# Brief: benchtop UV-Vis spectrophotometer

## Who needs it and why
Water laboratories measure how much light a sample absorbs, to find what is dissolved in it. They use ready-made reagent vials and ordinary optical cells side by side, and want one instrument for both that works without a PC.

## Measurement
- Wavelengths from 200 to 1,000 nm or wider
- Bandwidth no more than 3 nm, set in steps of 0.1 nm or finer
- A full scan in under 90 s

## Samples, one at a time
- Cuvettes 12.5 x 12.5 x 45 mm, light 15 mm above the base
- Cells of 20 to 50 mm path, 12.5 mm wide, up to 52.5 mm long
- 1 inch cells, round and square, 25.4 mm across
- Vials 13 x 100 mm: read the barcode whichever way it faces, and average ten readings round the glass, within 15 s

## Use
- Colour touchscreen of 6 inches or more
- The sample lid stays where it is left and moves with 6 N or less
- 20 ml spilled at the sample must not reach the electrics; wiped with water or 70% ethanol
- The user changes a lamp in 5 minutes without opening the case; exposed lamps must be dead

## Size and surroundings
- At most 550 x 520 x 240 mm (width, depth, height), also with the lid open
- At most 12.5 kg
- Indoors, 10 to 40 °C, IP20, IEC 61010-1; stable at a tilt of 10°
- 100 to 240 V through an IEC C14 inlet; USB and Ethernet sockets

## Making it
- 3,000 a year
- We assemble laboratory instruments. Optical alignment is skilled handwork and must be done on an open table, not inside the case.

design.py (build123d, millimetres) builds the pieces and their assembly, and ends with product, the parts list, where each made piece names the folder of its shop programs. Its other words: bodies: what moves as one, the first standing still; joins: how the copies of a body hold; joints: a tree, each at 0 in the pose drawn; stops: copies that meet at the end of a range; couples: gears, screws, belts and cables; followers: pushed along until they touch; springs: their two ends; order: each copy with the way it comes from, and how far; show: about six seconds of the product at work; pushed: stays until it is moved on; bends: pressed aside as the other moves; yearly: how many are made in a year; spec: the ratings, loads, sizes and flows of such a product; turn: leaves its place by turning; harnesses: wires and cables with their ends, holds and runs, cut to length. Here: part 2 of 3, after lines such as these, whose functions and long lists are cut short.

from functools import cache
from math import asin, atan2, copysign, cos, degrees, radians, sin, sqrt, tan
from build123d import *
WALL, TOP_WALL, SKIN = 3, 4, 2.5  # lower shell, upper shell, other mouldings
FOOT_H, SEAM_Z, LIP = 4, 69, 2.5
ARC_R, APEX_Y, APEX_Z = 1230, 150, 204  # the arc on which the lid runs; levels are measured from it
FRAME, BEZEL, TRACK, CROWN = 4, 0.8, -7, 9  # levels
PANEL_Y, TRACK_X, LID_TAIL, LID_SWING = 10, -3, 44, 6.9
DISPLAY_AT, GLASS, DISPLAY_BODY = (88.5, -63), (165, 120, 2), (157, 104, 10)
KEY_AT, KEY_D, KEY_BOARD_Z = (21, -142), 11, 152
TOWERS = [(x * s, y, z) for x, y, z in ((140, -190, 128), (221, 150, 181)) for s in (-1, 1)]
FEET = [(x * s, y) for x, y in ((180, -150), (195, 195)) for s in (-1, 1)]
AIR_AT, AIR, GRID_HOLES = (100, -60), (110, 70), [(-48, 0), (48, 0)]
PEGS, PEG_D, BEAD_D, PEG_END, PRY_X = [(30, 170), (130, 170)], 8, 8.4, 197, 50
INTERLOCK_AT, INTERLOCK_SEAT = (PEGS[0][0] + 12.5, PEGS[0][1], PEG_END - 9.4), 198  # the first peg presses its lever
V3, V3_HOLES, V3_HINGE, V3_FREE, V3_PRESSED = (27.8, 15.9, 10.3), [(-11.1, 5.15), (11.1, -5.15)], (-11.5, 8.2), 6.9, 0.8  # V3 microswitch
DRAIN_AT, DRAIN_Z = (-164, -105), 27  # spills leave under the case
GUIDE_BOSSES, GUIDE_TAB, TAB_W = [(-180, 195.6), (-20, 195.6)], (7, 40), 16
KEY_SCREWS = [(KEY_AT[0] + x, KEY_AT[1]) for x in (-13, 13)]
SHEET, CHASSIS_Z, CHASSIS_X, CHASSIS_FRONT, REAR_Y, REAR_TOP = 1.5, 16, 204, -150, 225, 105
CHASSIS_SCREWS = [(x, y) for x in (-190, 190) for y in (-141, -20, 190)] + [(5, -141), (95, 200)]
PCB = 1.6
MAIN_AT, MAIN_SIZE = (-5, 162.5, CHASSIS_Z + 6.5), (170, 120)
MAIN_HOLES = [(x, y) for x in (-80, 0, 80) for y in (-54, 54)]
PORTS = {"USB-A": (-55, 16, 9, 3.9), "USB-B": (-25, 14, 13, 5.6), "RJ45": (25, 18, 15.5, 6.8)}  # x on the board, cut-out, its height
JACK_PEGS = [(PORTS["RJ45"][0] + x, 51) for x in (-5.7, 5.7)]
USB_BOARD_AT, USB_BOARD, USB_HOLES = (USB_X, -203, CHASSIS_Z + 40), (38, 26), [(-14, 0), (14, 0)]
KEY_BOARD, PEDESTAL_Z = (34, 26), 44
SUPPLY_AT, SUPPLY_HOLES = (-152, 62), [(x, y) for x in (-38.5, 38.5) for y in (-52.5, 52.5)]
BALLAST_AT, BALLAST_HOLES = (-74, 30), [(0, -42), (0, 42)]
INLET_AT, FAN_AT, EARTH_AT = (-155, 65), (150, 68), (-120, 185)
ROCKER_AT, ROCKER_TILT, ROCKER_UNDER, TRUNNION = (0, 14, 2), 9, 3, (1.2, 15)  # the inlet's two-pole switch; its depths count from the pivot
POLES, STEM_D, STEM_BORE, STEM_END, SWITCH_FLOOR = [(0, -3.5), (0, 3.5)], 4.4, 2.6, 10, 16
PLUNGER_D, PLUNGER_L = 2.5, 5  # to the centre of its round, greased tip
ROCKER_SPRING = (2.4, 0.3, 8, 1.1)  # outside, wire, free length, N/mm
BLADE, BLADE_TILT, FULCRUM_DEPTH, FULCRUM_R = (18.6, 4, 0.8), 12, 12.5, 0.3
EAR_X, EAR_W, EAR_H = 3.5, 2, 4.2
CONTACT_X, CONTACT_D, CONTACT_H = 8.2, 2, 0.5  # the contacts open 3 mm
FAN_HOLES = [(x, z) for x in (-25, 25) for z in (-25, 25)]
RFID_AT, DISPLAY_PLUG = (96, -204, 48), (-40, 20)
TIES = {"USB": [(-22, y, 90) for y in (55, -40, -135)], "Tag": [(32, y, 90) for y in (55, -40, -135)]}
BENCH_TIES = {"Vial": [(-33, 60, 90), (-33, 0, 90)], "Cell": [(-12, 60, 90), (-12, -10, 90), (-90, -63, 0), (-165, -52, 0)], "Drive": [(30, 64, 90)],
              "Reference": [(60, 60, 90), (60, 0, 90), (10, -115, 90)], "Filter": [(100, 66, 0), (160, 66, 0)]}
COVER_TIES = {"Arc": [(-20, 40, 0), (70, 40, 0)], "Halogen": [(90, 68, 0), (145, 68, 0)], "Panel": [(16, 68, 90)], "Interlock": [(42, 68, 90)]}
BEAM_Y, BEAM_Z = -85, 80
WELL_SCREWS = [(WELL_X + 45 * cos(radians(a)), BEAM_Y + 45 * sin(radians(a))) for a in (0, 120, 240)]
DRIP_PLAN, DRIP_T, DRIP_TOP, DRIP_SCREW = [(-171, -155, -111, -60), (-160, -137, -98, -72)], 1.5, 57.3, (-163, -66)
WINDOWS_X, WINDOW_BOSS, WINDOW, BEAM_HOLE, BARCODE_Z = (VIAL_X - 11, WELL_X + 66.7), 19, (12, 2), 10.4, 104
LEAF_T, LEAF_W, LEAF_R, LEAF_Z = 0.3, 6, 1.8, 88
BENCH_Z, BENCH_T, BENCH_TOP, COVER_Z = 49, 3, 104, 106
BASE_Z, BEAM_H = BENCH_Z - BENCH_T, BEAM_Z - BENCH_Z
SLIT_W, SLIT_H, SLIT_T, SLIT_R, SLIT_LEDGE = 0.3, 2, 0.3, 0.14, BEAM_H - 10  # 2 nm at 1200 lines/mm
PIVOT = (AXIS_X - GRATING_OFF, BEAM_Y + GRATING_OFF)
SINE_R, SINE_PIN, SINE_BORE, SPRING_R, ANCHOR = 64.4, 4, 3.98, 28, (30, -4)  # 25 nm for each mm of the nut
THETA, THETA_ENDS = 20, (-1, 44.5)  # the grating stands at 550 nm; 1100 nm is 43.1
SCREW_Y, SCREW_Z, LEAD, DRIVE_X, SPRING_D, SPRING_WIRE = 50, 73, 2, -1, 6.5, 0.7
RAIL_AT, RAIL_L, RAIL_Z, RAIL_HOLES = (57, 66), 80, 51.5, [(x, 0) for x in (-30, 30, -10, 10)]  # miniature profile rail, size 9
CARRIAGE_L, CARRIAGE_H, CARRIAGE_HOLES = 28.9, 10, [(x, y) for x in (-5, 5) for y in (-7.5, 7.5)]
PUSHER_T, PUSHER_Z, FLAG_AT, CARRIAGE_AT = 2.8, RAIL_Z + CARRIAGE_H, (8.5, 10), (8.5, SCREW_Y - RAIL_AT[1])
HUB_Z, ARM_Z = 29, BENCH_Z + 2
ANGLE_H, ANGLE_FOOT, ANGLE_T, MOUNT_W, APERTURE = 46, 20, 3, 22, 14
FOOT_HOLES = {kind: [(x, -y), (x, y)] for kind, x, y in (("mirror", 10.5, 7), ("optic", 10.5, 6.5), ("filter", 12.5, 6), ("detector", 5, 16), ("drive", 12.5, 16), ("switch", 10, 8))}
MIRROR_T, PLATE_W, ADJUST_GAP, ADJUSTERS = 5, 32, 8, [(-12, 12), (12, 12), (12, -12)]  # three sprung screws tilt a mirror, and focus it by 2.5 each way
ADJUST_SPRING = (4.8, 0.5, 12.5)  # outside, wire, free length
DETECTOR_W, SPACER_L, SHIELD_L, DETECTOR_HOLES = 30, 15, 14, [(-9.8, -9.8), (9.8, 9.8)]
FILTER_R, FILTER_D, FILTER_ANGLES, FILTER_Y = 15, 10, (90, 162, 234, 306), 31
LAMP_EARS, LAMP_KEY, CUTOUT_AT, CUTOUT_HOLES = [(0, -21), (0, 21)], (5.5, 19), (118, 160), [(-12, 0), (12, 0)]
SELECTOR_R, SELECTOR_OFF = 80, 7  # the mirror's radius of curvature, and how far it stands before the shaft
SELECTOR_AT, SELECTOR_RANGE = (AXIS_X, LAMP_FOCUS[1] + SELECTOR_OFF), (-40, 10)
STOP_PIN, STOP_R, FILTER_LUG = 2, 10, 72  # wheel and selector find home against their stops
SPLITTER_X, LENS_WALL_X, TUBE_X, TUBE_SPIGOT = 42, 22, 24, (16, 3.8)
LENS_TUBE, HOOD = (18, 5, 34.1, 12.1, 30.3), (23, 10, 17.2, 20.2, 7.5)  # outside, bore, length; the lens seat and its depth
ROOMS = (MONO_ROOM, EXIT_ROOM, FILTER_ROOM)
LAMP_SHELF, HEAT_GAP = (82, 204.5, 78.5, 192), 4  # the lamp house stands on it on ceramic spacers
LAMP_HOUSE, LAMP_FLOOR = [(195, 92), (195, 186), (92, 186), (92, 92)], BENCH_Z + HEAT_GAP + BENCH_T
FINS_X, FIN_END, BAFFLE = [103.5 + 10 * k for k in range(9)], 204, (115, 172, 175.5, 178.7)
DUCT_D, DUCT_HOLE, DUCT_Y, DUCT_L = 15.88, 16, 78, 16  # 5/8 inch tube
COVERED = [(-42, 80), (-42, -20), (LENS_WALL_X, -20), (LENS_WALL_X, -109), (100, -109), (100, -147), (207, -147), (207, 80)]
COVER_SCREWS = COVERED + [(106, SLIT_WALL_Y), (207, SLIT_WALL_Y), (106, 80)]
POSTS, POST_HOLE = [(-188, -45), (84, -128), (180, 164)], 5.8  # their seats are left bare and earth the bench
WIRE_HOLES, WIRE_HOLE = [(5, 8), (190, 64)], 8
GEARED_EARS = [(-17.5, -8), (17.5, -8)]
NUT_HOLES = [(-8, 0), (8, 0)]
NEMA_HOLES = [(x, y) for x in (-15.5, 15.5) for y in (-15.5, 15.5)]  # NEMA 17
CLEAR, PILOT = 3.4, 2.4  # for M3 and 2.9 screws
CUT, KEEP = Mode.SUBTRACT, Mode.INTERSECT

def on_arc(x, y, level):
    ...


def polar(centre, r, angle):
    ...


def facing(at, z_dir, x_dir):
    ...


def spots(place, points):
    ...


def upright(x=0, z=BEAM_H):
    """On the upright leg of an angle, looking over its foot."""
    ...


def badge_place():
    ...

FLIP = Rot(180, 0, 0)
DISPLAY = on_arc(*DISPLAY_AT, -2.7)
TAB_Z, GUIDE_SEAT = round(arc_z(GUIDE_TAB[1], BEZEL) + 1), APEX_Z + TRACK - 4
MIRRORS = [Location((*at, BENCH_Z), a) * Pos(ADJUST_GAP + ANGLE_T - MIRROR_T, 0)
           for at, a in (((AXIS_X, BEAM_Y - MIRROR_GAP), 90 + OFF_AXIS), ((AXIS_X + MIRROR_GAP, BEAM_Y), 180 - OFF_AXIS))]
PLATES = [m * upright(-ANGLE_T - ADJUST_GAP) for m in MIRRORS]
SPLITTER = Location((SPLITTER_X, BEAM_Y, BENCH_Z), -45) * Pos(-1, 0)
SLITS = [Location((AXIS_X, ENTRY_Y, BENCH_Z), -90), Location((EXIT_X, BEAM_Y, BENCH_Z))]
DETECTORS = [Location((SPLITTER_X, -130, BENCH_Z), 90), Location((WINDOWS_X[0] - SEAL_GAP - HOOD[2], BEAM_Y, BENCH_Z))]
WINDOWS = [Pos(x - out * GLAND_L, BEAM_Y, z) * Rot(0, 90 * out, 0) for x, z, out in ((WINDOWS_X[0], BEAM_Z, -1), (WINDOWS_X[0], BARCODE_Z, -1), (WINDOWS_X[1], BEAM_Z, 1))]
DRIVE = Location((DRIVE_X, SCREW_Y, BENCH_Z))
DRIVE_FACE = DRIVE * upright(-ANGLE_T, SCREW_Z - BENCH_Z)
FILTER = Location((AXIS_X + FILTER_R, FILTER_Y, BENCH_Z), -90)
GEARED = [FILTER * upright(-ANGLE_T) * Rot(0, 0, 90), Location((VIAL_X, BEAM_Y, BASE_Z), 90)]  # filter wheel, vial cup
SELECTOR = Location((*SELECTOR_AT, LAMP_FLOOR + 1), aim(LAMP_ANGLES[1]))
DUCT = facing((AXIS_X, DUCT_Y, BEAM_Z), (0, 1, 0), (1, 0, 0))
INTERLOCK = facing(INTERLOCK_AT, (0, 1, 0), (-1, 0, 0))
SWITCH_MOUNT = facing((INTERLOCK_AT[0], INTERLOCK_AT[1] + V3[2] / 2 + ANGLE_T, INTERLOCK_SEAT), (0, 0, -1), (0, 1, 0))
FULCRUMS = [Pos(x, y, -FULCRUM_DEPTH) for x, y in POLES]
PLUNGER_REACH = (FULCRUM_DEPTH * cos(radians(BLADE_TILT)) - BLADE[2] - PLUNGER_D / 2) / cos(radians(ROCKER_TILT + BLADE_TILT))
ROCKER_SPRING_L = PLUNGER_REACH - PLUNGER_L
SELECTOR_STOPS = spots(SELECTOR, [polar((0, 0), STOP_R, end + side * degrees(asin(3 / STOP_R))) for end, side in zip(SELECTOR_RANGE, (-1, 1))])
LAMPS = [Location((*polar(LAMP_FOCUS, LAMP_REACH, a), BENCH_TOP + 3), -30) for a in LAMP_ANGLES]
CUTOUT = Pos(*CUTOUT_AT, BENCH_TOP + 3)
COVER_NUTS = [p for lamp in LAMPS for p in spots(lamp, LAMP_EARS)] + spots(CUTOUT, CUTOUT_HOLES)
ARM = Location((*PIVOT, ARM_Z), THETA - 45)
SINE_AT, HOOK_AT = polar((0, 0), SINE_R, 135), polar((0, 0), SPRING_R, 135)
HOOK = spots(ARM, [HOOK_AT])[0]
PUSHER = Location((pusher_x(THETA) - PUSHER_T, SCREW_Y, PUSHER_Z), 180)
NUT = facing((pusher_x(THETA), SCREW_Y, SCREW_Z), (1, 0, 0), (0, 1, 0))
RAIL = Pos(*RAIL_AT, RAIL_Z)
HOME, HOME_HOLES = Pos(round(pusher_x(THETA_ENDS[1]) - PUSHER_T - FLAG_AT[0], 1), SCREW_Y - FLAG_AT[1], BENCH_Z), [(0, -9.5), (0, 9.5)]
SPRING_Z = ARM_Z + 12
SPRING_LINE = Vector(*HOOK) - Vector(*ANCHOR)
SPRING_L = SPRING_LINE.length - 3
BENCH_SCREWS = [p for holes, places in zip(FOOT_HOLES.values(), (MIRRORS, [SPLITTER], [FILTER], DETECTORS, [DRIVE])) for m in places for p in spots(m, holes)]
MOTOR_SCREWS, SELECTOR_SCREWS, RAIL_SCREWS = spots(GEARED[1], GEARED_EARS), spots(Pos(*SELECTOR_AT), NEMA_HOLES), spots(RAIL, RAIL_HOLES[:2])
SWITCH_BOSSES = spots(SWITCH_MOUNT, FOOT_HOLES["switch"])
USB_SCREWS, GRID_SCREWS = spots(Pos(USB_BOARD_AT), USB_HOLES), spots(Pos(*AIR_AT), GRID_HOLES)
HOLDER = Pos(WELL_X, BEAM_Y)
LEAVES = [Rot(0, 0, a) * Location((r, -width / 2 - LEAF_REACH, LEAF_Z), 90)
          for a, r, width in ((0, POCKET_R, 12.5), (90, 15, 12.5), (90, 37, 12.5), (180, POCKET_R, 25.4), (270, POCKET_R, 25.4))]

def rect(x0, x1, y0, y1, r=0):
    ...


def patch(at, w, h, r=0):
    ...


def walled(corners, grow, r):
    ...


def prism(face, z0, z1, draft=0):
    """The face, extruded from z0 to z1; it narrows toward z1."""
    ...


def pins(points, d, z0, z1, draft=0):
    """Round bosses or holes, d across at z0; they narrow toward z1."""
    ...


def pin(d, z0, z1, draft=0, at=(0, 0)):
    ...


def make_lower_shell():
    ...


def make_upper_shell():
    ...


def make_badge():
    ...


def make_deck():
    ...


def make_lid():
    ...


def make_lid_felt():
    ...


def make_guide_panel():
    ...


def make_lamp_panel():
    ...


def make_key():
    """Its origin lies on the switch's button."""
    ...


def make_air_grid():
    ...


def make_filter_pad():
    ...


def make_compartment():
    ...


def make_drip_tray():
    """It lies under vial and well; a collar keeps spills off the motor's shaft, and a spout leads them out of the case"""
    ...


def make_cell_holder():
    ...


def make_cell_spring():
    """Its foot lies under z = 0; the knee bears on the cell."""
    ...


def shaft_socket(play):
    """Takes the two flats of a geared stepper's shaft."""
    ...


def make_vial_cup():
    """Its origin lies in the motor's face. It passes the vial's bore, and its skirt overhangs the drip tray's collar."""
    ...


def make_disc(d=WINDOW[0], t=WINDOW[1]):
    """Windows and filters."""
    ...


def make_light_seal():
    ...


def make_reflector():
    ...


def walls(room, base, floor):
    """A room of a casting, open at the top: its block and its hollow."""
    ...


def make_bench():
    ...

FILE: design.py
def lamp_house_casting():
    """Air enters by the floor, passes round the baffle, which keeps the light in, and leaves between the fins in front of the fan."""
    base, (left, rear), front = LAMP_FLOOR - BENCH_T, LAMP_HOUSE[2], LAMP_HOUSE[0][1]
    block, hollow = walls(LAMP_HOUSE, base, LAMP_FLOOR)
    with BuildPart() as part:
        add([block, *[prism(rect(x - 1.7, x + 1.7, rear - 1.5, FIN_END, 1.2), base, BENCH_TOP, 1) for x in FINS_X]])
        add(prism(rect(left - 4, left, front + 10, rear - 10, 1), base, LAMP_FLOOR))  # land for the gate
        add(hollow, mode=CUT)
        add([prism(patch((x + 5, rear), 7.5, 9), BENCH_TOP, BENCH_TOP - 35, 3) for x in FINS_X[2:6]], mode=CUT)
        add(pins(LAMP_HOUSE, 7.6, base, BENCH_TOP, 0.6) + [prism(rect(*BAFFLE, 1.2), LAMP_FLOOR, BENCH_TOP, 1)] + pins(SELECTOR_STOPS, 4.35, LAMP_FLOOR, LAMP_FLOOR + 7, 2))
        add([prism(patch((x, 115), 4, 32, 1.5), base, LAMP_FLOOR) for x in range(163, 190, 8)], mode=CUT)
        add([pin(7, base, LAMP_FLOOR, at=SELECTOR_AT), pin(11, base, LAMP_FLOOR, at=POSTS[2])], mode=CUT)
    return part.part


def make_lamp_house():
    with BuildPart() as part:
        add(lamp_house_casting())
        for z, deep in ((BENCH_TOP, -8), (LAMP_FLOOR - BENCH_T, 10)):
            add(pins(LAMP_HOUSE, 3, z, z + deep) + pins(LAMP_HOUSE, 2.5, z + deep, z + deep + copysign(2, deep)), mode=CUT)
        add(DUCT * pin(DUCT_HOLE + 1, 10, 18), mode=CUT)
    return part.part


def make_lamp_duct():
    """Bonded in the bench's wall, it enters the lamp house without touching it."""
    return make_sleeve([(DUCT_D, 0, DUCT_L)], DUCT_D - 2)


def cover_plan(hole):
    with BuildSketch() as sketch:
        add(walled(COVERED, 5.5, 4))
        with Locations(COVER_SCREWS):
            Circle(hole / 2, mode=CUT)
    return sketch.face()


def make_bench_cover():
    with BuildPart() as part:
        add(prism(cover_plan(CLEAR), 0, SHEET))
    return part.part


def make_gasket():
    """A rim on the walls; it is squeezed to 2 and hugs the bosses."""
    with BuildPart() as part:
        with BuildSketch():
            add(cover_plan(5))
            add([walled(room, -5.5, 3) for room in ROOMS], mode=CUT)
        extrude(amount=3)
    return part.part


def make_lamp_cover():
    with BuildPart() as part:
        with BuildSketch():
            add(walled(LAMP_HOUSE, 5, 4))
            for points, d in ((LAMP_HOUSE, CLEAR), (COVER_NUTS, 4.2), (spots(LAMPS[0], [LAMP_KEY]), STOP_PIN), (spots(LAMPS[0], [(0, 0)]), 31.3), (spots(LAMPS[1], [(0, 0)]), 16.3)):
                with Locations(points):
                    Circle(d / 2, mode=CUT)
        extrude(amount=3)
    return part.part


def make_lamp_shield():
    """A tray turned over on the lamp cover keeps hands off the hot metal. The lamps' flanges and the cover's screws pass it."""
    base = BENCH_TOP + 3
    with BuildPart() as part:
        add(prism(walled(LAMP_HOUSE, 5, 4), base, base + 6, 1))
        add(prism(walled(LAMP_HOUSE, 3, 2), base, base + 4, 1), mode=CUT)
        add(pins(LAMP_HOUSE, 9.6, base, base + 5, -0.5))
        add(pins(LAMP_HOUSE, 6.4, base + 6, base, 0.5) + [CUTOUT * pin(19, 0, 7, 1)], mode=CUT)
        for lamp in LAMPS:
            add(lamp * pin(38, 0, 7, 1), mode=CUT)
            add(lamp * prism(patch((0, 0), 16, 54, 7), 0, 7, 1), mode=CUT)
    return part.part


def make_lamp_grip():
    """Its origin is the lamp's. It is bonded round the socket, and its foot covers the flange, all but the outer 2 mm of the deuterium lamp's."""
    with BuildPart() as part:
        add([pin(32, 3, 5.5, 1), prism(patch((0, 0), 14, 52, 6), 3, 5.5, 1), pin(22.5, 5, 19.5, 0.5)])
        add([pin(17.5, 3, 20, 0.5), *pins(LAMP_EARS, 6.4, 3, 6, 1)], mode=CUT)
    return part.part


# width from, to; height; holes in the upright leg as (y, z, diameter), those of 3 tapped
ANGLES = {"mirror": (-PLATE_W / 2, PLATE_W / 2, 50, [(0, BEAM_H, 24), *[(y, BEAM_H + z, 3.2) for y, z in ADJUSTERS]]),
          "optic": (-MOUNT_W / 2, MOUNT_W / 2, ANGLE_H, [(0, BEAM_H, APERTURE)]),
          "detector": (-20, 20, ANGLE_H, [(0, BEAM_H, APERTURE), *[(y, BEAM_H + z, 3) for y, z in DETECTOR_HOLES]]),
          "drive": (-22, 22, ANGLE_H, [(0, SCREW_Z - BENCH_Z, 22.5), *[(y, SCREW_Z - BENCH_Z + z, CLEAR) for y, z in NEMA_HOLES]]),
          "filter": (-10, 13, 53, [(0, BEAM_H, 9.5), (0, BEAM_H - STOP_R, STOP_PIN), *[(-y, BEAM_H + z, 3) for z, y in GEARED_EARS]]),
          "switch": (-15, 15, ANGLE_FOOT, [(-x, INTERLOCK_SEAT - INTERLOCK_AT[2] - y, 3) for x, y in V3_HOLES])}


def make_mount(kind="optic"):
    y0, y1, high, holes = ANGLES[kind]
    with BuildPart() as part:
        add([prism(rect(-ANGLE_T, ANGLE_FOOT - ANGLE_T, y0, y1), 0, ANGLE_T), prism(rect(-ANGLE_T, 0, y0, y1), 0, high)])
        add(pins(FOOT_HOLES[kind], CLEAR, 0, ANGLE_T), mode=CUT)
        add([upright(0, z) * pin(d, -ANGLE_T, 0, at=(y, 0)) for y, z, d in holes], mode=CUT)
    return part.part


def make_mirror_plate():
    with BuildPart() as part:
        add(prism(patch((0, 0), PLATE_W, PLATE_W, 2), 0, 3))
        add(pins(ADJUSTERS, 3, 0, 3), mode=CUT)
    return part.part


def make_mirror_spring():
    return make_sleeve([(ADJUST_SPRING[0], 0, ADJUST_GAP)], ADJUST_SPRING[0] - 2 * ADJUST_SPRING[1])


def make_shield():
    with BuildPart() as part:
        with BuildSketch():
            Rectangle(DETECTOR_W, DETECTOR_W)
            Rectangle(DETECTOR_W - 3, DETECTOR_W - 3, mode=CUT)
        extrude(amount=SHIELD_L)
    return part.part


def make_shield_gasket():
    """It is squeezed to 1 under the detector's board."""
    with BuildPart() as part:
        with BuildSketch():
            RectangleRounded(DETECTOR_W + 3, DETECTOR_W + 3, 1)
            Rectangle(DETECTOR_W - 3, DETECTOR_W - 3, mode=CUT)
        extrude(amount=1.5)
    return part.part


def make_slit():
    with BuildPart() as part:
        with BuildSketch():
            add(rect(-9, 9, SLIT_LEDGE - BEAM_H, BENCH_TOP - BEAM_Z - 0.2, 1))
            RectangleRounded(SLIT_W, SLIT_H, SLIT_R, mode=CUT)
        extrude(amount=SLIT_T)
    return part.part


GRATING, GRATING_SEAT, ARM_TOP = (25, 6), BEAM_Z - ARM_Z - 12.5, 38


def arm_casting():
    """The grating looks along x from the axis."""
    with BuildPart() as part:
        add(Rot(0, 0, 135) * prism(rect(0, SINE_R, -3.5, 3.5), 0, 4, 2))
        add([pin(13, 0, GRATING_SEAT - 0.5, 1), *pins([SINE_AT, HOOK_AT], 8.4, 0, 8, 3)])
        add(prism(rect(-GRATING[1] - 3, -GRATING[1] + 1, -11, 11, 1.5), 0, ARM_TOP, 0.8))
        add(prism(rect(-GRATING[1] - 1, 0, -5.5, 5.5), 0, GRATING_SEAT - 0.5, 1))
        add(pin(5.2, 0, GRATING_SEAT, 1.5), mode=CUT)
        add([pin(3.2, 0, 8, 2, SINE_AT), pin(2.6, 0, 8, 2, HOOK_AT)], mode=CUT)
    return part.part


def make_grating_arm():
    with BuildPart() as part:
        add(arm_casting())
        add([prism(rect(-GRATING[1], 10, -15, 15), GRATING_SEAT, ARM_TOP), pin(6, 0, GRATING_SEAT), pin(SINE_BORE, 0, 8, at=SINE_AT), pin(3, 0, 8, at=HOOK_AT)], mode=CUT)
    return part.part


SPINDLE = dict(seat=6.03, journal=5.96, top=14, groove=HUB_Z - ARM_Z - 2.5, end=HUB_Z - ARM_Z - 6)


def make_spindle():
    s = SPINDLE
    with BuildPart() as part:
        add([pin(s["seat"], 0.5, s["top"]), pin(s["journal"], s["end"], 0.5)])
        chamfer([part.edges().group_by(Axis.Z)[k][0] for k in (0, -1)], 0.4)
        add(pin(8, s["groove"], s["groove"] - 0.75) - pin(5, -40, 0), mode=CUT)  # DIN 6799 size 5
    return part.part


PUSHER_Y, PUSHER_SCREWS = (-27, 38), spots(Pos(*CARRIAGE_AT), CARRIAGE_HOLES)


def make_pusher():
    """An angle whose foot lies on the carriage; the sine pin runs on the ground back of its upright leg."""
    with BuildPart() as part:
        add([prism(rect(-PUSHER_T, ANGLE_FOOT - ANGLE_T, *PUSHER_Y), 0, ANGLE_T), prism(rect(-PUSHER_T, 0, *PUSHER_Y), 0, ANGLE_FOOT)])
        add(pins(PUSHER_SCREWS, CLEAR, 0, ANGLE_T) + [pin(3, 0, ANGLE_T, at=FLAG_AT)], mode=CUT)
        add([upright(0, SCREW_Z - PUSHER_Z) * hole for hole in (pin(10.6, -ANGLE_T, 0), *pins(NUT_HOLES, 3, -ANGLE_T, 0))], mode=CUT)
    return part.part


def make_return_spring():
    return make_sleeve([(SPRING_D, 0, SPRING_L)], SPRING_D - 2 * SPRING_WIRE)


def make_filter_wheel():
    """Its origin lies in the motor's face; the fifth place is open."""
    places = [polar((0, 0), FILTER_R, a) for a in (*FILTER_ANGLES, 18)]
    with BuildPart() as part:
        add([pin(2 * FILTER_R + 14, 7.5, 10), pin(8.6, 7.5, 4.5, 1), Rot(0, 0, FILTER_LUG) * prism(rect(3, STOP_R + 1.2, -STOP_PIN / 2, STOP_PIN / 2), 7.5, 4.8)])
        add(pins(places, FILTER_D - 2, 7, 10) + pins(places[:4], FILTER_D + 0.3, 8.7, 10) + [shaft_socket(0.15)], mode=CUT)
    return part.part


POST = dict(d=14, top=24, flat=SELECTOR_OFF - 4, step=13, bore=12, screw=4)


def make_selector_post():
    """Its mirror looks along x. The screw in its axis stands on the shaft's end and sets the height of the lamp's image."""
    p = POST
    with BuildPart() as part:
        add(pin(p["d"], 0, p["top"]))
        add([prism(rect(p["flat"], 10, -10, 10), p["step"], p["top"]), pin(5.03, 0, p["bore"]), pin(4.8, p["bore"], p["bore"] + 0.6), pin(3, p["bore"] + 0.6, p["top"])], mode=CUT)
        add([Rot(0, 0, a) * upright(0, p["screw"]) * pin(d, 0, 10) for a, d in ((90, 3), (0, STOP_PIN))], mode=CUT)
    return part.part


def make_lens_tube(sizes=LENS_TUBE, spigot=TUBE_SPIGOT):
    d, bore, length, seat, deep = sizes
    with BuildPart() as part:
        add([pin(spigot[0] - 0.06, 0, -spigot[1]), pin(d, -spigot[1], -length)] if spigot else pin(d, 0, -length))
        chamfer(part.edges().group_by(Axis.Z)[-1], 0.5)
        add([pin(bore, 0, -length), pin(seat, 0, -deep)], mode=CUT)
    return part.part


# ---- Chassis and boards
MAIN_POSTS = spots(Pos(MAIN_AT), MAIN_HOLES)
BALLAST_SCREWS = spots(Pos(*BALLAST_AT), BALLAST_HOLES)
SUPPLY_SCREWS = spots(Pos(*SUPPLY_AT), SUPPLY_HOLES)


def chassis_floor():
    with BuildSketch() as sketch:
        add(rect(-CHASSIS_X, CHASSIS_X, CHASSIS_FRONT, REAR_Y - 2 * SHEET))
        fillet(sketch.vertices().group_by(Axis.Y)[0], 4)
        for points, d in ((CHASSIS_SCREWS, 3.8), (BALLAST_SCREWS + SUPPLY_SCREWS, CLEAR), (POSTS, POST_HOLE), (MAIN_POSTS, 4.2), ([EARTH_AT], 4), (GRID_SCREWS, 9), ([DRAIN_AT], 22)):
            with Locations(points):
                Circle(d / 2, mode=CUT)
        with Locations(AIR_AT), GridLocations(12, 0, 6, 1):
            SlotOverall(70, 8, rotation=90, mode=CUT)
        with Locations([Location((x, y), a) for lane in TIES.values() for x, y, a in lane]), GridLocations(0, 7, 1, 2):
            Rectangle(5, 2.5, mode=CUT)
    return sketch.face()


def chassis_rear():
    """Drawn in x and z."""
    with BuildSketch() as sketch:
        add(rect(-CHASSIS_X, CHASSIS_X, CHASSIS_Z + SHEET, REAR_TOP))
        fillet(sketch.vertices().group_by(Axis.Y)[-1], 4)
        add([patch(INLET_AT, 27.5, 47.5, 1)] + [patch((MAIN_AT[0] + x, MAIN_AT[2] + PCB + z), w, h, 0.5) for x, w, h, z in PORTS.values()], mode=CUT)
        with Locations(FAN_AT):
            with Locations(FAN_HOLES):
                Circle(2.6, mode=CUT)
            for x in range(-24, 25, 6):
                with Locations((x, 0)):
                    SlotOverall(2 * round(sqrt(28 ** 2 - x * x)), 4, rotation=90, mode=CUT)
    return sketch.face()


def make_chassis():
    with BuildPart() as part:
        add([prism(chassis_floor(), CHASSIS_Z - SHEET, CHASSIS_Z), Plane.XZ.location * prism(chassis_rear(), -REAR_Y, SHEET - REAR_Y)])
        with BuildSketch(Plane.YZ), Locations((REAR_Y - 2 * SHEET, CHASSIS_Z + SHEET)):
            Circle(2 * SHEET)
            Circle(SHEET, mode=CUT)
            Rectangle(9, 9, align=(Align.MIN, Align.MAX), mode=KEEP)
        extrude(amount=CHASSIS_X, both=True)
    return part.part


BOARDS = {"main": (MAIN_SIZE, MAIN_HOLES), "detector": ((DETECTOR_W + 2, DETECTOR_W + 2), DETECTOR_HOLES), "usb": (USB_BOARD, USB_HOLES),
          "key": (KEY_BOARD, [(x - KEY_AT[0], 0) for x, y in KEY_SCREWS])}


def make_board(kind="main"):
    size, holes = BOARDS[kind]
    with BuildPart() as part:
        with BuildSketch():
            Rectangle(*size)
            with Locations(holes + JACK_PEGS * (kind == "main")):
                Circle(1.6, mode=CUT)
        extrude(amount=PCB)
    return part.part


# ---- Bought parts
def make_screw(d=3, length=8):
    head, high = {2.9: (5.5, 2.4), 3: (5.6, 2.4), 3.9: (7.4, 3.2), 4.8: (9.1, 4), 5: (9.5, 3.7)}[d]
    with BuildPart() as part:
        add(pin(head, 0, high))
        fillet(part.edges().group_by(Axis.Z)[-1], high / 2)
        add([prism(patch((0, 0), *size), high, high / 2) for size in ((d, 0.7), (0.7, d))], mode=CUT)
        add(pin(d, 0, -length))
    return part.part


def make_cap_screw(length):
    with BuildPart() as part:
        add([pin(5.5, 0, 3), pin(3, 0, -length)])
        with BuildSketch(Plane.XY.offset(3)):
            RegularPolygon(1.25, 6, major_radius=False)
        extrude(amount=-1.6, mode=CUT)
    return part.part


def make_sleeve(steps, bore=0):
    """Pins, bushes, grommets and the like, from steps of (diameter, from, to)."""
    with BuildPart() as part:
        add([pin(*step) for step in steps])
        if bore:
            add(pin(bore, -99, 99), mode=CUT)
    return part.part


def make_grommet(hole, bore):
    return make_sleeve([(hole + 4, 0, 2), (hole, -3, 0), (hole + 1.8, -3, -5, 20)], bore)


def make_hexagon(length, flats=5.5, thread=3, deep=6, stud=False, flange=0):
    with BuildPart() as part:
        with BuildSketch():
            RegularPolygon(flats / 2, 6, major_radius=False)
        extrude(amount=length)
        if flange:
            add(pin(flange, 0, 1))
        add(pin(thread, length, length - deep), mode=CUT)
        add(pin(thread, 0, -deep if stud else deep), mode=Mode.ADD if stud else CUT)
    return part.part


def make_clip():
    with BuildPart() as part:
        add(make_sleeve([(11, 0, 0.7)], 5))
        add(prism(rect(0, 9, -2.1, 2.1), 0, 1), mode=CUT)
    return part.part


def make_optic(d, edge, middle):
    """A lens or a concave mirror with a flat back."""
    with BuildPart() as part:
        with BuildSketch(Plane.XZ):
            with BuildLine():
                Polyline((0, middle), (0, 0), (d / 2, 0), (d / 2, edge))
                TangentArc((0, middle), (d / 2, edge), tangent=(1, 0))
            make_face()
        revolve()
    return part.part


def make_block(w, h, t, holes=(), deep=0):
    with BuildPart() as part:
        add(prism(patch((0, 0), w, h), 0, t))
        if holes:
            add(pins(holes, 3, 0, deep), mode=CUT)
    return part.part


def make_tie_mount():
    with BuildPart() as part:
        add([make_block(19, 19, 1.5), make_block(9, 4.5, 4.2)])
        add(prism(patch((0, 0), 4, 6), 1.5, 3), mode=CUT)
    return part.part


def make_supply():
    # A screw may enter its base by 2 at most. The clear flap over its terminals is not drawn
    with BuildPart() as part:
        add(make_block(97, 129, 30, SUPPLY_HOLES, 3))
        add(prism(rect(-50, 50, 47.5, 70), 17, 30), mode=CUT)
        add([prism(patch((9.5 * (k - 3.5), 55), 1.5, 15), 17, 25) for k in range(8)])
        with Locations((0, -8.5, 30)), GridLocations(12, 0, 7, 1):
            Box(4, 90, 2, mode=CUT)
    return part.part


def make_lamp(bulb, collar, reach, socket_w, notches=()):
    """It hangs from its prealigned flange; the arc or filament lies in the beam."""
    with BuildPart() as part:
        add(pin(bulb, 0, -reach))
        fillet(part.edges().group_by(Axis.Z)[0], bulb / 3)
        add([pin(collar, -8, 0), pin(collar + 5, 0, 3), prism(patch((0, 0), 12, 50, 5), 0, 3), pin(17, 3, 20)])
        add(pins(LAMP_EARS, CLEAR, 0, 3) + pins(notches, STOP_PIN + 0.6, 0, 3) + [prism(patch((0, 0), socket_w, 9.9), 10.8, 20)], mode=CUT)  # Mini-Fit socket
    return part.part


def make_cutout():
    with BuildPart() as part:
        add([prism(patch((0, 0), 32, 8, 3.9), 0, 0.8), pin(17, 0, 4.5), pin(15, 4.5, 11), *[prism(patch((0, y), 6.3, 0.8), 11, 20) for y in (-6, 6)]])
        add(pins(CUTOUT_HOLES, CLEAR, 0, 1), mode=CUT)
    return part.part


def make_interlock():
    with BuildPart() as part:
        add([prism(patch((0, 0), *V3[:2], 1.5), -V3[2] / 2, V3[2] / 2), prism(rect(-9.25, -8.75, -16, 0), -2.4, 2.4), prism(rect(0, 22, -1.75, -1.25), -2.4, 2.4)])
        add([prism(patch(V3_HINGE, 3, 3), z, z + 1.5) for z in (-3.8, 2.3)] + [pin(1, -3, 3, at=V3_HINGE)])
        add(pins(V3_HOLES, 3.1, -6, 6) + [pin(2.2, -2.3, 2.3, at=V3_HINGE) - pin(1, -3, 3, at=V3_HINGE)], mode=CUT)
    return part.part


def make_interlock_lever():
    with BuildPart() as part:
        add([prism(rect(0, 26, 0.4, 0.9), -2.2, 2.2), pin(1.9, -2.2, 2.2)])
        add(pin(1.1, -3, 3), mode=CUT)
    return part.part


def make_stepper(length, shaft):
    with BuildPart() as part:
        add(prism(patch((0, 0), 42.3, 42.3), -length, 0))
        chamfer(part.edges().filter_by(Axis.Z), 4.5)
        add(pin(22, 0, 2))
        add(pins(NEMA_HOLES, 3, 0, -4.5) + [pin(shaft + 0.1, -length + 3, 2)], mode=CUT)
    return part.part


def make_selector_shaft():
    with BuildPart() as part:
        add(pin(5, -16.8, 22))
        add(prism(rect(-3, 3, 2, 3), 7, 22), mode=CUT)
    return part.part


def make_lead_nut():
    with BuildPart() as part:
        add(make_sleeve([(10.2, -10, 5), (22, 0, 3.5)], 8.1))
        add(pins([polar((0, 0), 8, 90 * k) for k in range(4)], 3.5, 0, 4), mode=CUT)
    return part.part


def rail_form(play=0):
    return prism(patch((0, 0), RAIL_L, 9 + 2 * play), 0, 6.5 + play) - [prism(patch((0, y), RAIL_L, 2.4 - 2 * play), 3.5 + play, 5 - play) for y in (-5, 5)]


def make_rail():
    with BuildPart() as part:
        add(rail_form())
        add(pins(RAIL_HOLES, 3.5, 0, 3) + pins(RAIL_HOLES, 6, 3, 7), mode=CUT)
    return part.part


def make_carriage():
    with BuildPart() as part:
        add(prism(patch((0, 0), CARRIAGE_L, 20), 2, CARRIAGE_H))
        add([rail_form(0.03), *pins(CARRIAGE_HOLES, 3, CARRIAGE_H, CARRIAGE_H - 3.5)], mode=CUT)
    return part.part


def make_geared_motor():
    with BuildPart() as part:
        add([pin(28, -19, 0, at=(0, -8)), prism(patch((0, -8), 42, 7, 3.4), -0.8, 0), pin(9, 0, 1.5), prism(rect(-7.3, 7.3, -25, -10), -18, -1.5)])
        add(pins(GEARED_EARS, 4.2, -1, 0) + [pin(5.1, -6, 2)], mode=CUT)
    return part.part


def make_geared_shaft():
    with BuildPart() as part:
        add(pin(5, -5.5, 10))
        add([prism(patch((0, y), 6, 2), 4, 10) for y in (-2.5, 2.5)], mode=CUT)
    return part.part


def make_fan():
    with BuildPart() as part:
        add(prism(patch((0, 0), 60, 60, 4), 0, 15))
        add(pins(FAN_HOLES, 4.3, 0, 15) + [pin(57, 0, 15)], mode=CUT)
        add([pin(29, 0, 2.4), pin(6, 0, 11), *[Rot(0, 0, 120 * k) * prism(rect(0, 29, -1.5, 1.5), 0, 2.4) for k in range(3)]])
    return part.part


def make_fan_rotor():
    with BuildPart() as part:
        add(pin(29, 3, 14.5))
        with PolarLocations(20.5, 7), Locations(Location((0, 0, 8.8), (45, 0, 0))):
            Box(14, 13, 1)
        add(pin(6.1, 3, 11.2), mode=CUT)
    return part.part


def make_inlet():
    """IEC 60320 C14, with its fuse drawer and switch linked inside."""
    with BuildPart() as part:
        add([prism(patch((0, 0), 31, 51.5, 2), 0, 3), prism(patch((0, 0), 27.1, 47.1, 2.3), 0, -24), prism(patch((0, 0), 28.7, 8), -1.6, -7, 10)])
        with BuildSketch(Plane.XY.offset(3)), Locations((0, -13.5)):
            Polygon((-12.3, -8.3), (12.3, -8.3), (12.3, 3.3), (7.3, 8.3), (-7.3, 8.3), (-12.3, 3.3), align=None)
        extrude(amount=-16.5, mode=CUT)
        add([prism(patch(at, 2, 4), -14, 1.5) for at in ((-7, -15.5), (7, -15.5), (0, -11.5))])
        add([Pos(ROCKER_AT) * switch_well(), prism(patch((0, 0.3), 24, 8), 1.5, 3) - prism(patch((0, 0.3), 23, 7), 0, 3)], mode=CUT)
    return part.part


def switch_well():
    """The room of the switch. A gabled wall parts the poles and stops the rocker; each pole has a fulcrum, a fixed contact and a rest."""
    with BuildPart() as part:
        add(prism(patch((0, 0), 19.2, 13), -SWITCH_FLOOR, 1))
        Cylinder(TRUNNION[0] / 2 + 0.05, TRUNNION[1] + 0.4, rotation=(90, 0, 0))
        with BuildSketch(Plane.XZ):
            Polygon((0, -ROCKER_UNDER / cos(radians(ROCKER_TILT))), *spots(Rot(0, 0, ROCKER_TILT), [(-11, -ROCKER_UNDER)]), (-11, -SWITCH_FLOOR), (11, -SWITCH_FLOOR),
                    *spots(Rot(0, 0, -ROCKER_TILT), [(11, -ROCKER_UNDER)]), align=None)
        extrude(amount=0.5, both=True, mode=CUT)
        with Locations(*FULCRUMS):  # the terminals are one with the body
            Box(2 * FULCRUM_R, BLADE[1], SWITCH_FLOOR - FULCRUM_DEPTH, align=(Align.CENTER, Align.CENTER, Align.MAX), mode=CUT)
            Cylinder(FULCRUM_R, BLADE[1], rotation=(90, 0, 0), mode=CUT)
        add([p * Rot(0, side * BLADE_TILT, 0) * pin(CONTACT_D, top, -4, at=(side * CONTACT_X, 0)) for p in FULCRUMS for side, top in ((-1, -CONTACT_H), (1, 0))], mode=CUT)
    return part.part


def make_rocker():
    """A hollow stem for each pole guides a plunger and seats its spring."""
    with BuildPart() as part:
        with BuildSketch(Plane.XZ):
            Polygon((-8.8, 3.2), (-8.2, -ROCKER_UNDER), (8.2, -ROCKER_UNDER), (8.8, 3.2), (0, 1.8), align=None)
        extrude(amount=6.3, both=True)
        Cylinder(TRUNNION[0] / 2, TRUNNION[1], rotation=(90, 0, 0))
        add(pins(POLES, STEM_D, -ROCKER_UNDER, -STEM_END))
        add(pins(POLES, STEM_BORE, 0, -STEM_END), mode=CUT)
    return part.part


def make_rocker_spring():
    return make_sleeve([(ROCKER_SPRING[0], 0, ROCKER_SPRING_L)], ROCKER_SPRING[0] - 2 * ROCKER_SPRING[1])


def make_rocker_plunger():
    with BuildPart() as part:
        add(pin(PLUNGER_D, 0, PLUNGER_L))
        Sphere(PLUNGER_D / 2)
    return part.part


def make_contact_blade():
    """A see-saw, grooved for its fulcrum: it snaps over as the plunger passes. The stem swings between its ears, and forces it over if the contacts stick."""
    with BuildPart() as part:
        add([make_block(*BLADE), pin(CONTACT_D, 0, -CONTACT_H, at=(-CONTACT_X, 0))])
        add([prism(patch((x, 0), BLADE[2], EAR_W), 0, EAR_H) for x in (-EAR_X, EAR_X)])
        Cylinder(FULCRUM_R + 0.03, BLADE[1], rotation=(90, 0, 0), mode=CUT)
    return part.part


def make_display():
    with BuildPart() as part:
        add([prism(patch((0, 0), *GLASS[:2], 2), 0, GLASS[2]), prism(patch((0, 0), *DISPLAY_BODY[:2]), -DISPLAY_BODY[2], 0)])
        add(prism(patch((0, -4), 154, 100), GLASS[2] - 0.3, GLASS[2]), mode=CUT)
        add(prism(patch(DISPLAY_PLUG, 12.6, 6), -DISPLAY_BODY[2], 5.2 - DISPLAY_BODY[2]), mode=CUT)  # JST XH socket
    return part.part


def make_home_sensor():
    with BuildPart() as part:
        add([prism(patch((0, 0), 6, 25, 2), 0, 2.5), prism(patch((0, 0), 6, 13), 0, 10)])
        add(pins(HOME_HOLES, 3.2, 0, 3) + [prism(patch((0, 0), 8, 5), 3, 10)], mode=CUT)
    return part.part


def make_switch():
    with BuildPart() as part:
        add(prism(patch((0, 0), 6, 6), 0, 3.5))
        add(pin(3.6, 1.75, 3.5), mode=CUT)
    return part.part


def make_cuvette():
    with BuildPart() as part:
        add(make_block(12.5, 12.5, 45))
        add(prism(patch((0, 0), 10, 10), 1.25, 45), mode=CUT)
    return part.part


def make_vial():
    with BuildPart() as part:
        add(pin(12.9, 0, 100))
        fillet(part.edges().group_by(Axis.Z)[0], 2)
        add(pin(10.9, 2, 100), mode=CUT)
    return part.part


def make_vial_cap():
    with BuildPart() as part:
        add(pin(16, 88, 102))
        add(pin(12.9, 88, 100), mode=CUT)
    return part.part


def heads(points, z, place=Location()):
    return [Pos(x, y, z) * place for x, y in points]


INLET = facing((INLET_AT[0], REAR_Y, INLET_AT[1]), (0, 1, 0), (-1, 0, 0))
ROCKER = INLET * Pos(ROCKER_AT) * Rot(0, -ROCKER_TILT, 0)  # off
STEMS = [ROCKER * p for p in heads(POLES, 0)]
BLADES = [INLET * Pos(ROCKER_AT) * p * Rot(0, BLADE_TILT, 0) for p in FULCRUMS]
FAN = facing((FAN_AT[0], REAR_Y - SHEET, FAN_AT[1]), (0, -1, 0), (1, 0, 0))
TUBE = facing((TUBE_X, BEAM_Y, BEAM_Z), (1, 0, 0), (0, 1, 0))
BARCODE = DETECTORS[1] * upright(HOOD[2], BARCODE_Z - BENCH_Z)
SEALS = [*[d * upright(HOOD[2]) for d in DETECTORS], BARCODE, TUBE * Pos(0, 0, -LENS_TUBE[2]) * FLIP]
BANDS = [GEARED[0] * Pos(*polar((0, 0), FILTER_R, a), 8.7) for a in FILTER_ANGLES]
BACKS = [d * upright(-ANGLE_T) for d in DETECTORS]
KEY = Pos(*KEY_AT, KEY_BOARD_Z + PCB)
FELT_Y = LID_TAIL - 20
TIE_MOUNTS = {(x, y, a): Location((x, y, z), a) * side for ties, z, side in ((COVER_TIES, COVER_Z + SHEET, Rot()), (BENCH_TIES, BASE_Z, FLIP))
              for lane in ties.values() for x, y, a in lane}


if __name__ == "__main__":
    m3x4, m3x5, m3x6, m3x8, m3x16, m5x10 = (make_screw(*size) for size in ((3, 4), (3, 5), (3, 6), (3, 8), (3, 16), (5, 10)))
    cap6, cap8, cap16 = (make_cap_screw(length) for length in (6, 8, 16))
    short_screw, boss_screw, long_screw, case_screw, fan_screw = (make_screw(*size) for size in ((2.9, 6.5), (2.9, 9.5), (2.9, 32), (3.9, 16), (4.8, 13)))
    set_screw, stop_pin, wave_washer, lock_washer = make_sleeve([(3, -5, 0)]), make_sleeve([(STOP_PIN, 0, 6)]), make_sleeve([(7, 0, 0.5)], 3.2), make_sleeve([(5.6, 0, 1)], 3.1)
    foot, clinch, clinch_nut = make_sleeve([(20, 0, -FOOT_H, 21)]), make_sleeve([(4.2, 0, 8)], 3), make_sleeve([(4.2, -0.9, 0), (6.3, 0, 1.5)], 3)
    grommet, wire_grommet, o_ring = make_grommet(12, 8), make_grommet(WIRE_HOLE, 4.5), Torus(6.75, 0.75)
    bench_post, spacer = make_hexagon(30, 8, 5, 12), make_hexagon(SPACER_L, stud=True)
    magnet, ring_magnet, magnet_spacer = make_sleeve([(10, 0, 8)]), make_sleeve([(10, 0, 5)], 4), make_sleeve([(6, 0, 20)], 3.2)
    bush, anchor = make_sleeve([(14, 0, 2), (10, -4, 0)], 6), make_sleeve([(3, -7, 3.2), (2, 3.2, 4.8), (3, 4.8, 7)])
    mirror_mount, mirror_plate, mirror_spring, heat_spacer = make_mount("mirror"), make_mirror_plate(), make_mirror_spring(), make_sleeve([(8, 0, HEAT_GAP)], 3.2)
    detector_mount, shield, shield_gasket, detector_board = make_mount("detector"), make_shield(), make_shield_gasket(), make_board("detector")
    hood, light_seal = make_lens_tube(HOOD, None), make_light_seal()
    mirror, lens, slit, window, band_filter = make_optic(25, 5.3, MIRROR_T), make_optic(20, 1.5, 7), make_slit(), make_disc(), make_disc(FILTER_D, 1)
    geared, geared_shaft, leaf, tie_mount = make_geared_motor(), make_geared_shaft(), make_cell_spring(), make_tie_mount()
    rocker_spring, plunger, contact_blade, lamp_grip = make_rocker_spring(), make_rocker_plunger(), make_contact_blade(), make_lamp_grip()
    assembly = Compound(children=[
        Location() * make_lower_shell(),  # Lower shell-1
        Location() * make_upper_shell(),  # Upper shell-1
        Location() * make_deck(),  # Deck-1
        Location() * make_lid(),  # Lid-1
        on_arc(-97, FELT_Y, 0) * make_lid_felt(),  # Lid felt-1
        Location() * make_guide_panel(),  # Guide panel-1
        Location() * make_lamp_panel(),  # Lamp panel-1
        SWITCH_MOUNT * make_mount("switch"),  # Interlock bracket-1
        *[p * boss_screw for p in heads(SWITCH_BOSSES, INTERLOCK_SEAT - ANGLE_T, FLIP)],  # Bracket screw
        INTERLOCK * make_interlock(),  # Interlock switch-1
        INTERLOCK * Location(V3_HINGE, V3_PRESSED) * make_interlock_lever(),  # Interlock lever-1
        *[INTERLOCK * p * m3x16 for p in heads(V3_HOLES, -V3[2] / 2, FLIP)],  # Interlock screw
        badge_place() * make_badge(),  # Badge-1
        DISPLAY * make_display(),  # Display-1
        KEY * Pos(0, 0, 5) * make_key(),  # Key-1
        KEY * make_switch(),  # Key switch-1
        KEY * make_sleeve([(3.5, 2, 5)]),  # Key switch button-1
        KEY * Pos(0, 0, -PCB) * make_board("key"),  # Key board-1
        Pos(*AIR_AT, FOOT_H) * make_air_grid(),  # Air grid-1
        Pos(*AIR_AT, FOOT_H + 2) * make_filter_pad(),  # Filter pad-1
        *[p * foot for p in heads(FEET, FOOT_H)],  # Foot

        *[p * grommet for p in heads(PEGS, APEX_Z + BEZEL + 0.5)],  # Grommet
        *[p * wire_grommet for p in heads(WIRE_HOLES, BENCH_Z)],  # Wire grommet
        *[Pos(at) * FLIP * case_screw for at in TOWERS],  # Case screw
        *[p * boss_screw for p in heads(GUIDE_BOSSES, GUIDE_SEAT, FLIP)],  # Guide screw
        Pos(*GUIDE_TAB, TAB_Z + 2) * boss_screw,  # Tab screw-1
        *[p * boss_screw for p in heads(KEY_SCREWS, KEY_BOARD_Z, FLIP)],  # Key screw
        *[p * boss_screw for p in heads(GRID_SCREWS, FOOT_H, FLIP)],  # Grid screw
        Location() * make_chassis(),  # Chassis-1
        *[p * boss_screw for p in heads(CHASSIS_SCREWS, CHASSIS_Z)],  # Chassis screw
        *[p * clinch for p in heads(MAIN_POSTS, CHASSIS_Z - SHEET)],  # Board standoff
        Pos(*EARTH_AT, CHASSIS_Z - SHEET) * make_sleeve([(4, 0, 12)]),  # Earth stud-1
        Pos(*EARTH_AT, CHASSIS_Z + 0.8) * make_hexagon(4.6, 7, 4, flange=10),  # Earth nut-1
        Pos(MAIN_AT) * make_board(),  # Main board-1
        Pos(USB_BOARD_AT) * make_board("usb"),  # USB board-1
        *[p * m3x6 for p in heads(MAIN_POSTS, MAIN_AT[2] + PCB)],  # Board screw
        *[p * boss_screw for p in heads(USB_SCREWS, USB_BOARD_AT[2] + PCB)],  # USB screw
        *[p * bench_post for p in heads(POSTS, CHASSIS_Z)],  # Bench post
        *[p * m5x10 for p in heads(POSTS, CHASSIS_Z - SHEET, FLIP)],  # Post screw
        Pos(*SUPPLY_AT, CHASSIS_Z) * make_supply(),  # Power supply-1
        *[p * wave_washer for p in heads(SUPPLY_SCREWS, CHASSIS_Z - SHEET, FLIP)],  # Supply washer
        *[p * m3x4 for p in heads(SUPPLY_SCREWS, CHASSIS_Z - SHEET - 0.5, FLIP)],  # Supply screw
        Pos(*BALLAST_AT, CHASSIS_Z) * make_block(50, 95, 26, BALLAST_HOLES, 8),  # Deuterium supply-1
        *[p * m3x6 for p in heads(BALLAST_SCREWS, CHASSIS_Z - SHEET, FLIP)],  # Module screw
        INLET * make_inlet(),  # Mains inlet-1
        ROCKER * make_rocker(),  # Mains rocker-1
        *[p * FLIP * rocker_spring for p in STEMS],  # Rocker spring
        *[p * Pos(0, 0, -PLUNGER_REACH) * plunger for p in STEMS],  # Rocker plunger
        *[p * contact_blade for p in BLADES],  # Contact blade
        FAN * make_fan(),  # Fan-1
        FAN * make_fan_rotor(),  # Fan rotor-1
        *[FAN * p * fan_screw for p in heads(FAN_HOLES, -SHEET, FLIP)],  # Fan screw
        Pos(RFID_AT[0], RFID_AT[1] + 1.3, FOOT_H + WALL - 1) * Rot(-89.5, 0, 0) * Pos(0, FOOT_H + WALL - RFID_AT[2]) * make_block(40, 25, 5),  # Tag reader-1
        Location() * make_bench(),  # Optical bench-1
        *[p * m5x10 for p in heads(POSTS, BENCH_Z)],  # Bench screw
        *[p * bush for p in (Pos(*PIVOT, BENCH_Z), Pos(*PIVOT, HUB_Z) * FLIP)],  # Bush
        ARM * make_grating_arm(),  # Grating arm-1
        ARM * make_spindle(),  # Spindle-1
        ARM * Pos(0, 0, SPINDLE["groove"] - 0.72) * Rot(0, 0, 45 - THETA) * make_clip(),  # Spindle clip-1
        ARM * upright(-GRATING[1], BEAM_Z - ARM_Z) * make_block(GRATING[0], *GRATING),  # Grating-1
        ARM * Pos(*SINE_AT) * make_sleeve([(SINE_PIN, 0, 20)]),  # Sine pin-1
        *[p * anchor for p in heads([HOOK, ANCHOR], ARM_Z + 8)],  # Spring anchor
        Plane(Vector(*ANCHOR, SPRING_Z), z_dir=SPRING_LINE).location * Pos(0, 0, 1.5) * make_return_spring(),  # Return spring-1
        DRIVE * make_mount("drive"),  # Drive bracket-1
        DRIVE_FACE * make_stepper(34, 8),  # Grating motor-1
        DRIVE_FACE * make_sleeve([(8, -30.8, 100)]),  # Lead screw-1
        *[DRIVE_FACE * p * lock_washer for p in heads(NEMA_HOLES, ANGLE_T)],  # Drive washer
        *[DRIVE_FACE * p * m3x8 for p in heads(NEMA_HOLES, ANGLE_T + 1)],  # Drive screw
        RAIL * make_rail(),  # Guide rail-1
        *[p * cap8 for p in heads(RAIL_SCREWS, RAIL_Z + 3)],  # Rail screw
        PUSHER * Pos(*CARRIAGE_AT, -CARRIAGE_H) * make_carriage(),  # Carriage-1
        PUSHER * make_pusher(),  # Pusher-1
        *[PUSHER * p * cap6 for p in heads(PUSHER_SCREWS, ANGLE_T)],  # Carriage screw
        PUSHER * Pos(*FLAG_AT, ANGLE_T) * make_sleeve([(3, 0, -10)]),  # Flag pin-1
        NUT * make_lead_nut(),  # Lead nut-1
        *[NUT * p * lock_washer for p in heads(NUT_HOLES, 3.5)],  # Pusher washer
        *[NUT * p * m3x8 for p in heads(NUT_HOLES, 4.5)],  # Pusher screw
        HOME * make_home_sensor(),  # Home sensor-1
        *[HOME * p * m3x8 for p in heads(HOME_HOLES, 2.5)],  # Sensor screw
        *[p * mirror_mount for p in MIRRORS],  # Mirror mount
        *[p * Pos(0, 0, -3) * mirror_plate for p in PLATES],  # Mirror plate
        *[m * p * mirror_spring for m in PLATES for p in heads(ADJUSTERS, 0)],  # Mirror spring
        *[m * p * cap16 for m in PLATES for p in heads(ADJUSTERS, ADJUST_GAP + ANGLE_T)],  # Adjusting screw
        *[p * mirror for p in PLATES],  # Concave mirror
        SPLITTER * make_mount(),  # Optic mount-1
        SPLITTER * upright() * make_reflector(),  # Partial reflector-1
        *[p * upright(-SLIT_T / 2) * slit for p in SLITS],  # Slit
        TUBE * make_lens_tube(),  # Lens tube-1
        TUBE * Pos(0, 0, -LENS_TUBE[4]) * make_optic(12, 1.5, 2.3),  # Cell lens-1
        *[p * light_seal for p in SEALS],  # Light seal
        *[p * detector_mount for p in DETECTORS],  # Detector mount
        *[p * upright() * lens for p in DETECTORS],  # Detector lens
        *[p * upright() * FLIP * hood for p in DETECTORS],  # Light hood
        *[b * p * spacer for b in BACKS for p in heads(DETECTOR_HOLES, 0, FLIP)],  # Detector spacer
        *[b * Pos(0, 0, -SHIELD_L) * shield for b in BACKS],  # Detector shield
        *[b * Pos(0, 0, -SPACER_L) * shield_gasket for b in BACKS],  # Shield gasket
        *[b * Pos(0, 0, -SPACER_L - PCB) * detector_board for b in BACKS],  # Detector board
        *[b * p * m3x6 for b in BACKS for p in heads(DETECTOR_HOLES, -SPACER_L - PCB, FLIP)],  # Detector screw
        BARCODE * FLIP * make_block(22, 18, 30),  # Barcode reader-1
        FILTER * make_mount("filter"),  # Filter bracket-1
        *[p * m3x8 for p in heads(BENCH_SCREWS, BENCH_Z + ANGLE_T)],  # Mount screw
        *[p * geared for p in GEARED],  # Geared motor
        *[p * geared_shaft for p in GEARED],  # Geared shaft
        *[m * p * wave_washer for m in GEARED for p in heads(GEARED_EARS, -0.8, FLIP)],  # Motor washer
        *[m * p * m3x5 for m in GEARED for p in heads(GEARED_EARS, -1.3, FLIP)],  # Motor screw
        GEARED[0] * make_filter_wheel(),  # Filter wheel-1
        BANDS[0] * band_filter,  # Band glass UG11-1
        BANDS[1] * band_filter,  # Band glass BG38-1
        BANDS[2] * band_filter,  # Band glass OG515-1
        BANDS[3] * band_filter,  # Band glass RG715-1
        Pos(*SELECTOR_AT, BASE_Z) * make_stepper(20, 5),  # Selector motor-1
        SELECTOR * Pos(0, 0, BASE_Z - SELECTOR.position.Z) * make_selector_shaft(),  # Selector shaft-1
        *[p * m3x6 for p in heads(SELECTOR_SCREWS, BENCH_Z)],  # Selector screw
        SELECTOR * make_selector_post(),  # Selector post-1
        SELECTOR * upright(POST["flat"], BEAM_Z - SELECTOR.position.Z) * make_optic(20, 4.6, 4),  # Selector mirror-1
        SELECTOR * Rot(0, 0, 90) * upright(7, POST["screw"]) * set_screw,  # Set screw-1
        SELECTOR * Pos(0, 0, POST["bore"] + 11) * make_sleeve([(3, -12, 0)]),  # Jack screw-1
        *[p * stop_pin for p in (GEARED[0] * Pos(-STOP_R, 0, 0.5), SELECTOR * upright(STOP_R - 6, POST["screw"]), LAMPS[0] * Pos(*LAMP_KEY, -3.5))],  # Stop pin
        *[p * heat_spacer for p in heads(LAMP_HOUSE, BENCH_Z)],  # Ceramic spacer
        Location() * make_lamp_house(),  # Lamp house-1
        *[p * m3x16 for p in heads(LAMP_HOUSE, BASE_Z, FLIP)],  # House screw
        DUCT * make_lamp_duct(),  # Lamp duct-1
        Pos(0, 0, COVER_Z - 3) * make_gasket(),  # Cover gasket-1
        Pos(0, 0, COVER_Z) * make_bench_cover(),  # Bench cover-1
        *[p * tie_mount for p in TIE_MOUNTS.values()],  # Tie mount
        Pos(0, 0, BENCH_TOP) * make_lamp_cover(),  # Lamp cover-1
        Location() * make_lamp_shield(),  # Lamp shield-1
        Pos(150, 142, BENCH_TOP + 9) * make_block(24, 18, 0.3),  # Warning label-1
        *[p * m3x8 for p in heads(COVER_SCREWS, COVER_Z + SHEET) + heads(LAMP_HOUSE, BENCH_TOP + 3)],  # Cover screw
        LAMPS[0] * make_lamp(30, 31, 48, 9.9, [LAMP_KEY]),  # Deuterium lamp-1
        LAMPS[1] * make_lamp(9, 16, 36, 5.7),  # Halogen lamp-1
        *[p * lamp_grip for p in LAMPS],  # Lamp grip
        *[p * clinch_nut for p in heads(COVER_NUTS, BENCH_TOP, FLIP)],  # Flange nut
        *[m * p * m3x8 for m in LAMPS for p in heads(LAMP_EARS, 3)],  # Flange screw
        CUTOUT * make_cutout(),  # Thermal cut-out-1
        *[CUTOUT * p * m3x6 for p in heads(CUTOUT_HOLES, 0.8)],  # Cut-out screw
        Location() * make_drip_tray(),  # Drip tray-1
        Pos(*DRIP_SCREW, BASE_Z) * FLIP * boss_screw,  # Tray screw-1
        Location() * make_compartment(),  # Compartment-1
        *[p * boss_screw for p in heads(WELL_SCREWS, BASE_Z, FLIP)],  # Well screw
        *[p * window for p in WINDOWS],  # Window
        *[p * Pos(0, 0, WINDOW[1] / 2) * o_ring for p in WINDOWS],  # Window ring
        GEARED[1] * make_vial_cup(),  # Vial cup-1
        HOLDER * make_cell_holder(),  # Cell holder-1
        *[HOLDER * p * leaf for p in LEAVES],  # Cell spring
        *[HOLDER * p * Pos(0, 0, -LEAF_T) * FLIP * short_screw for p in LEAVES],  # Leaf screw
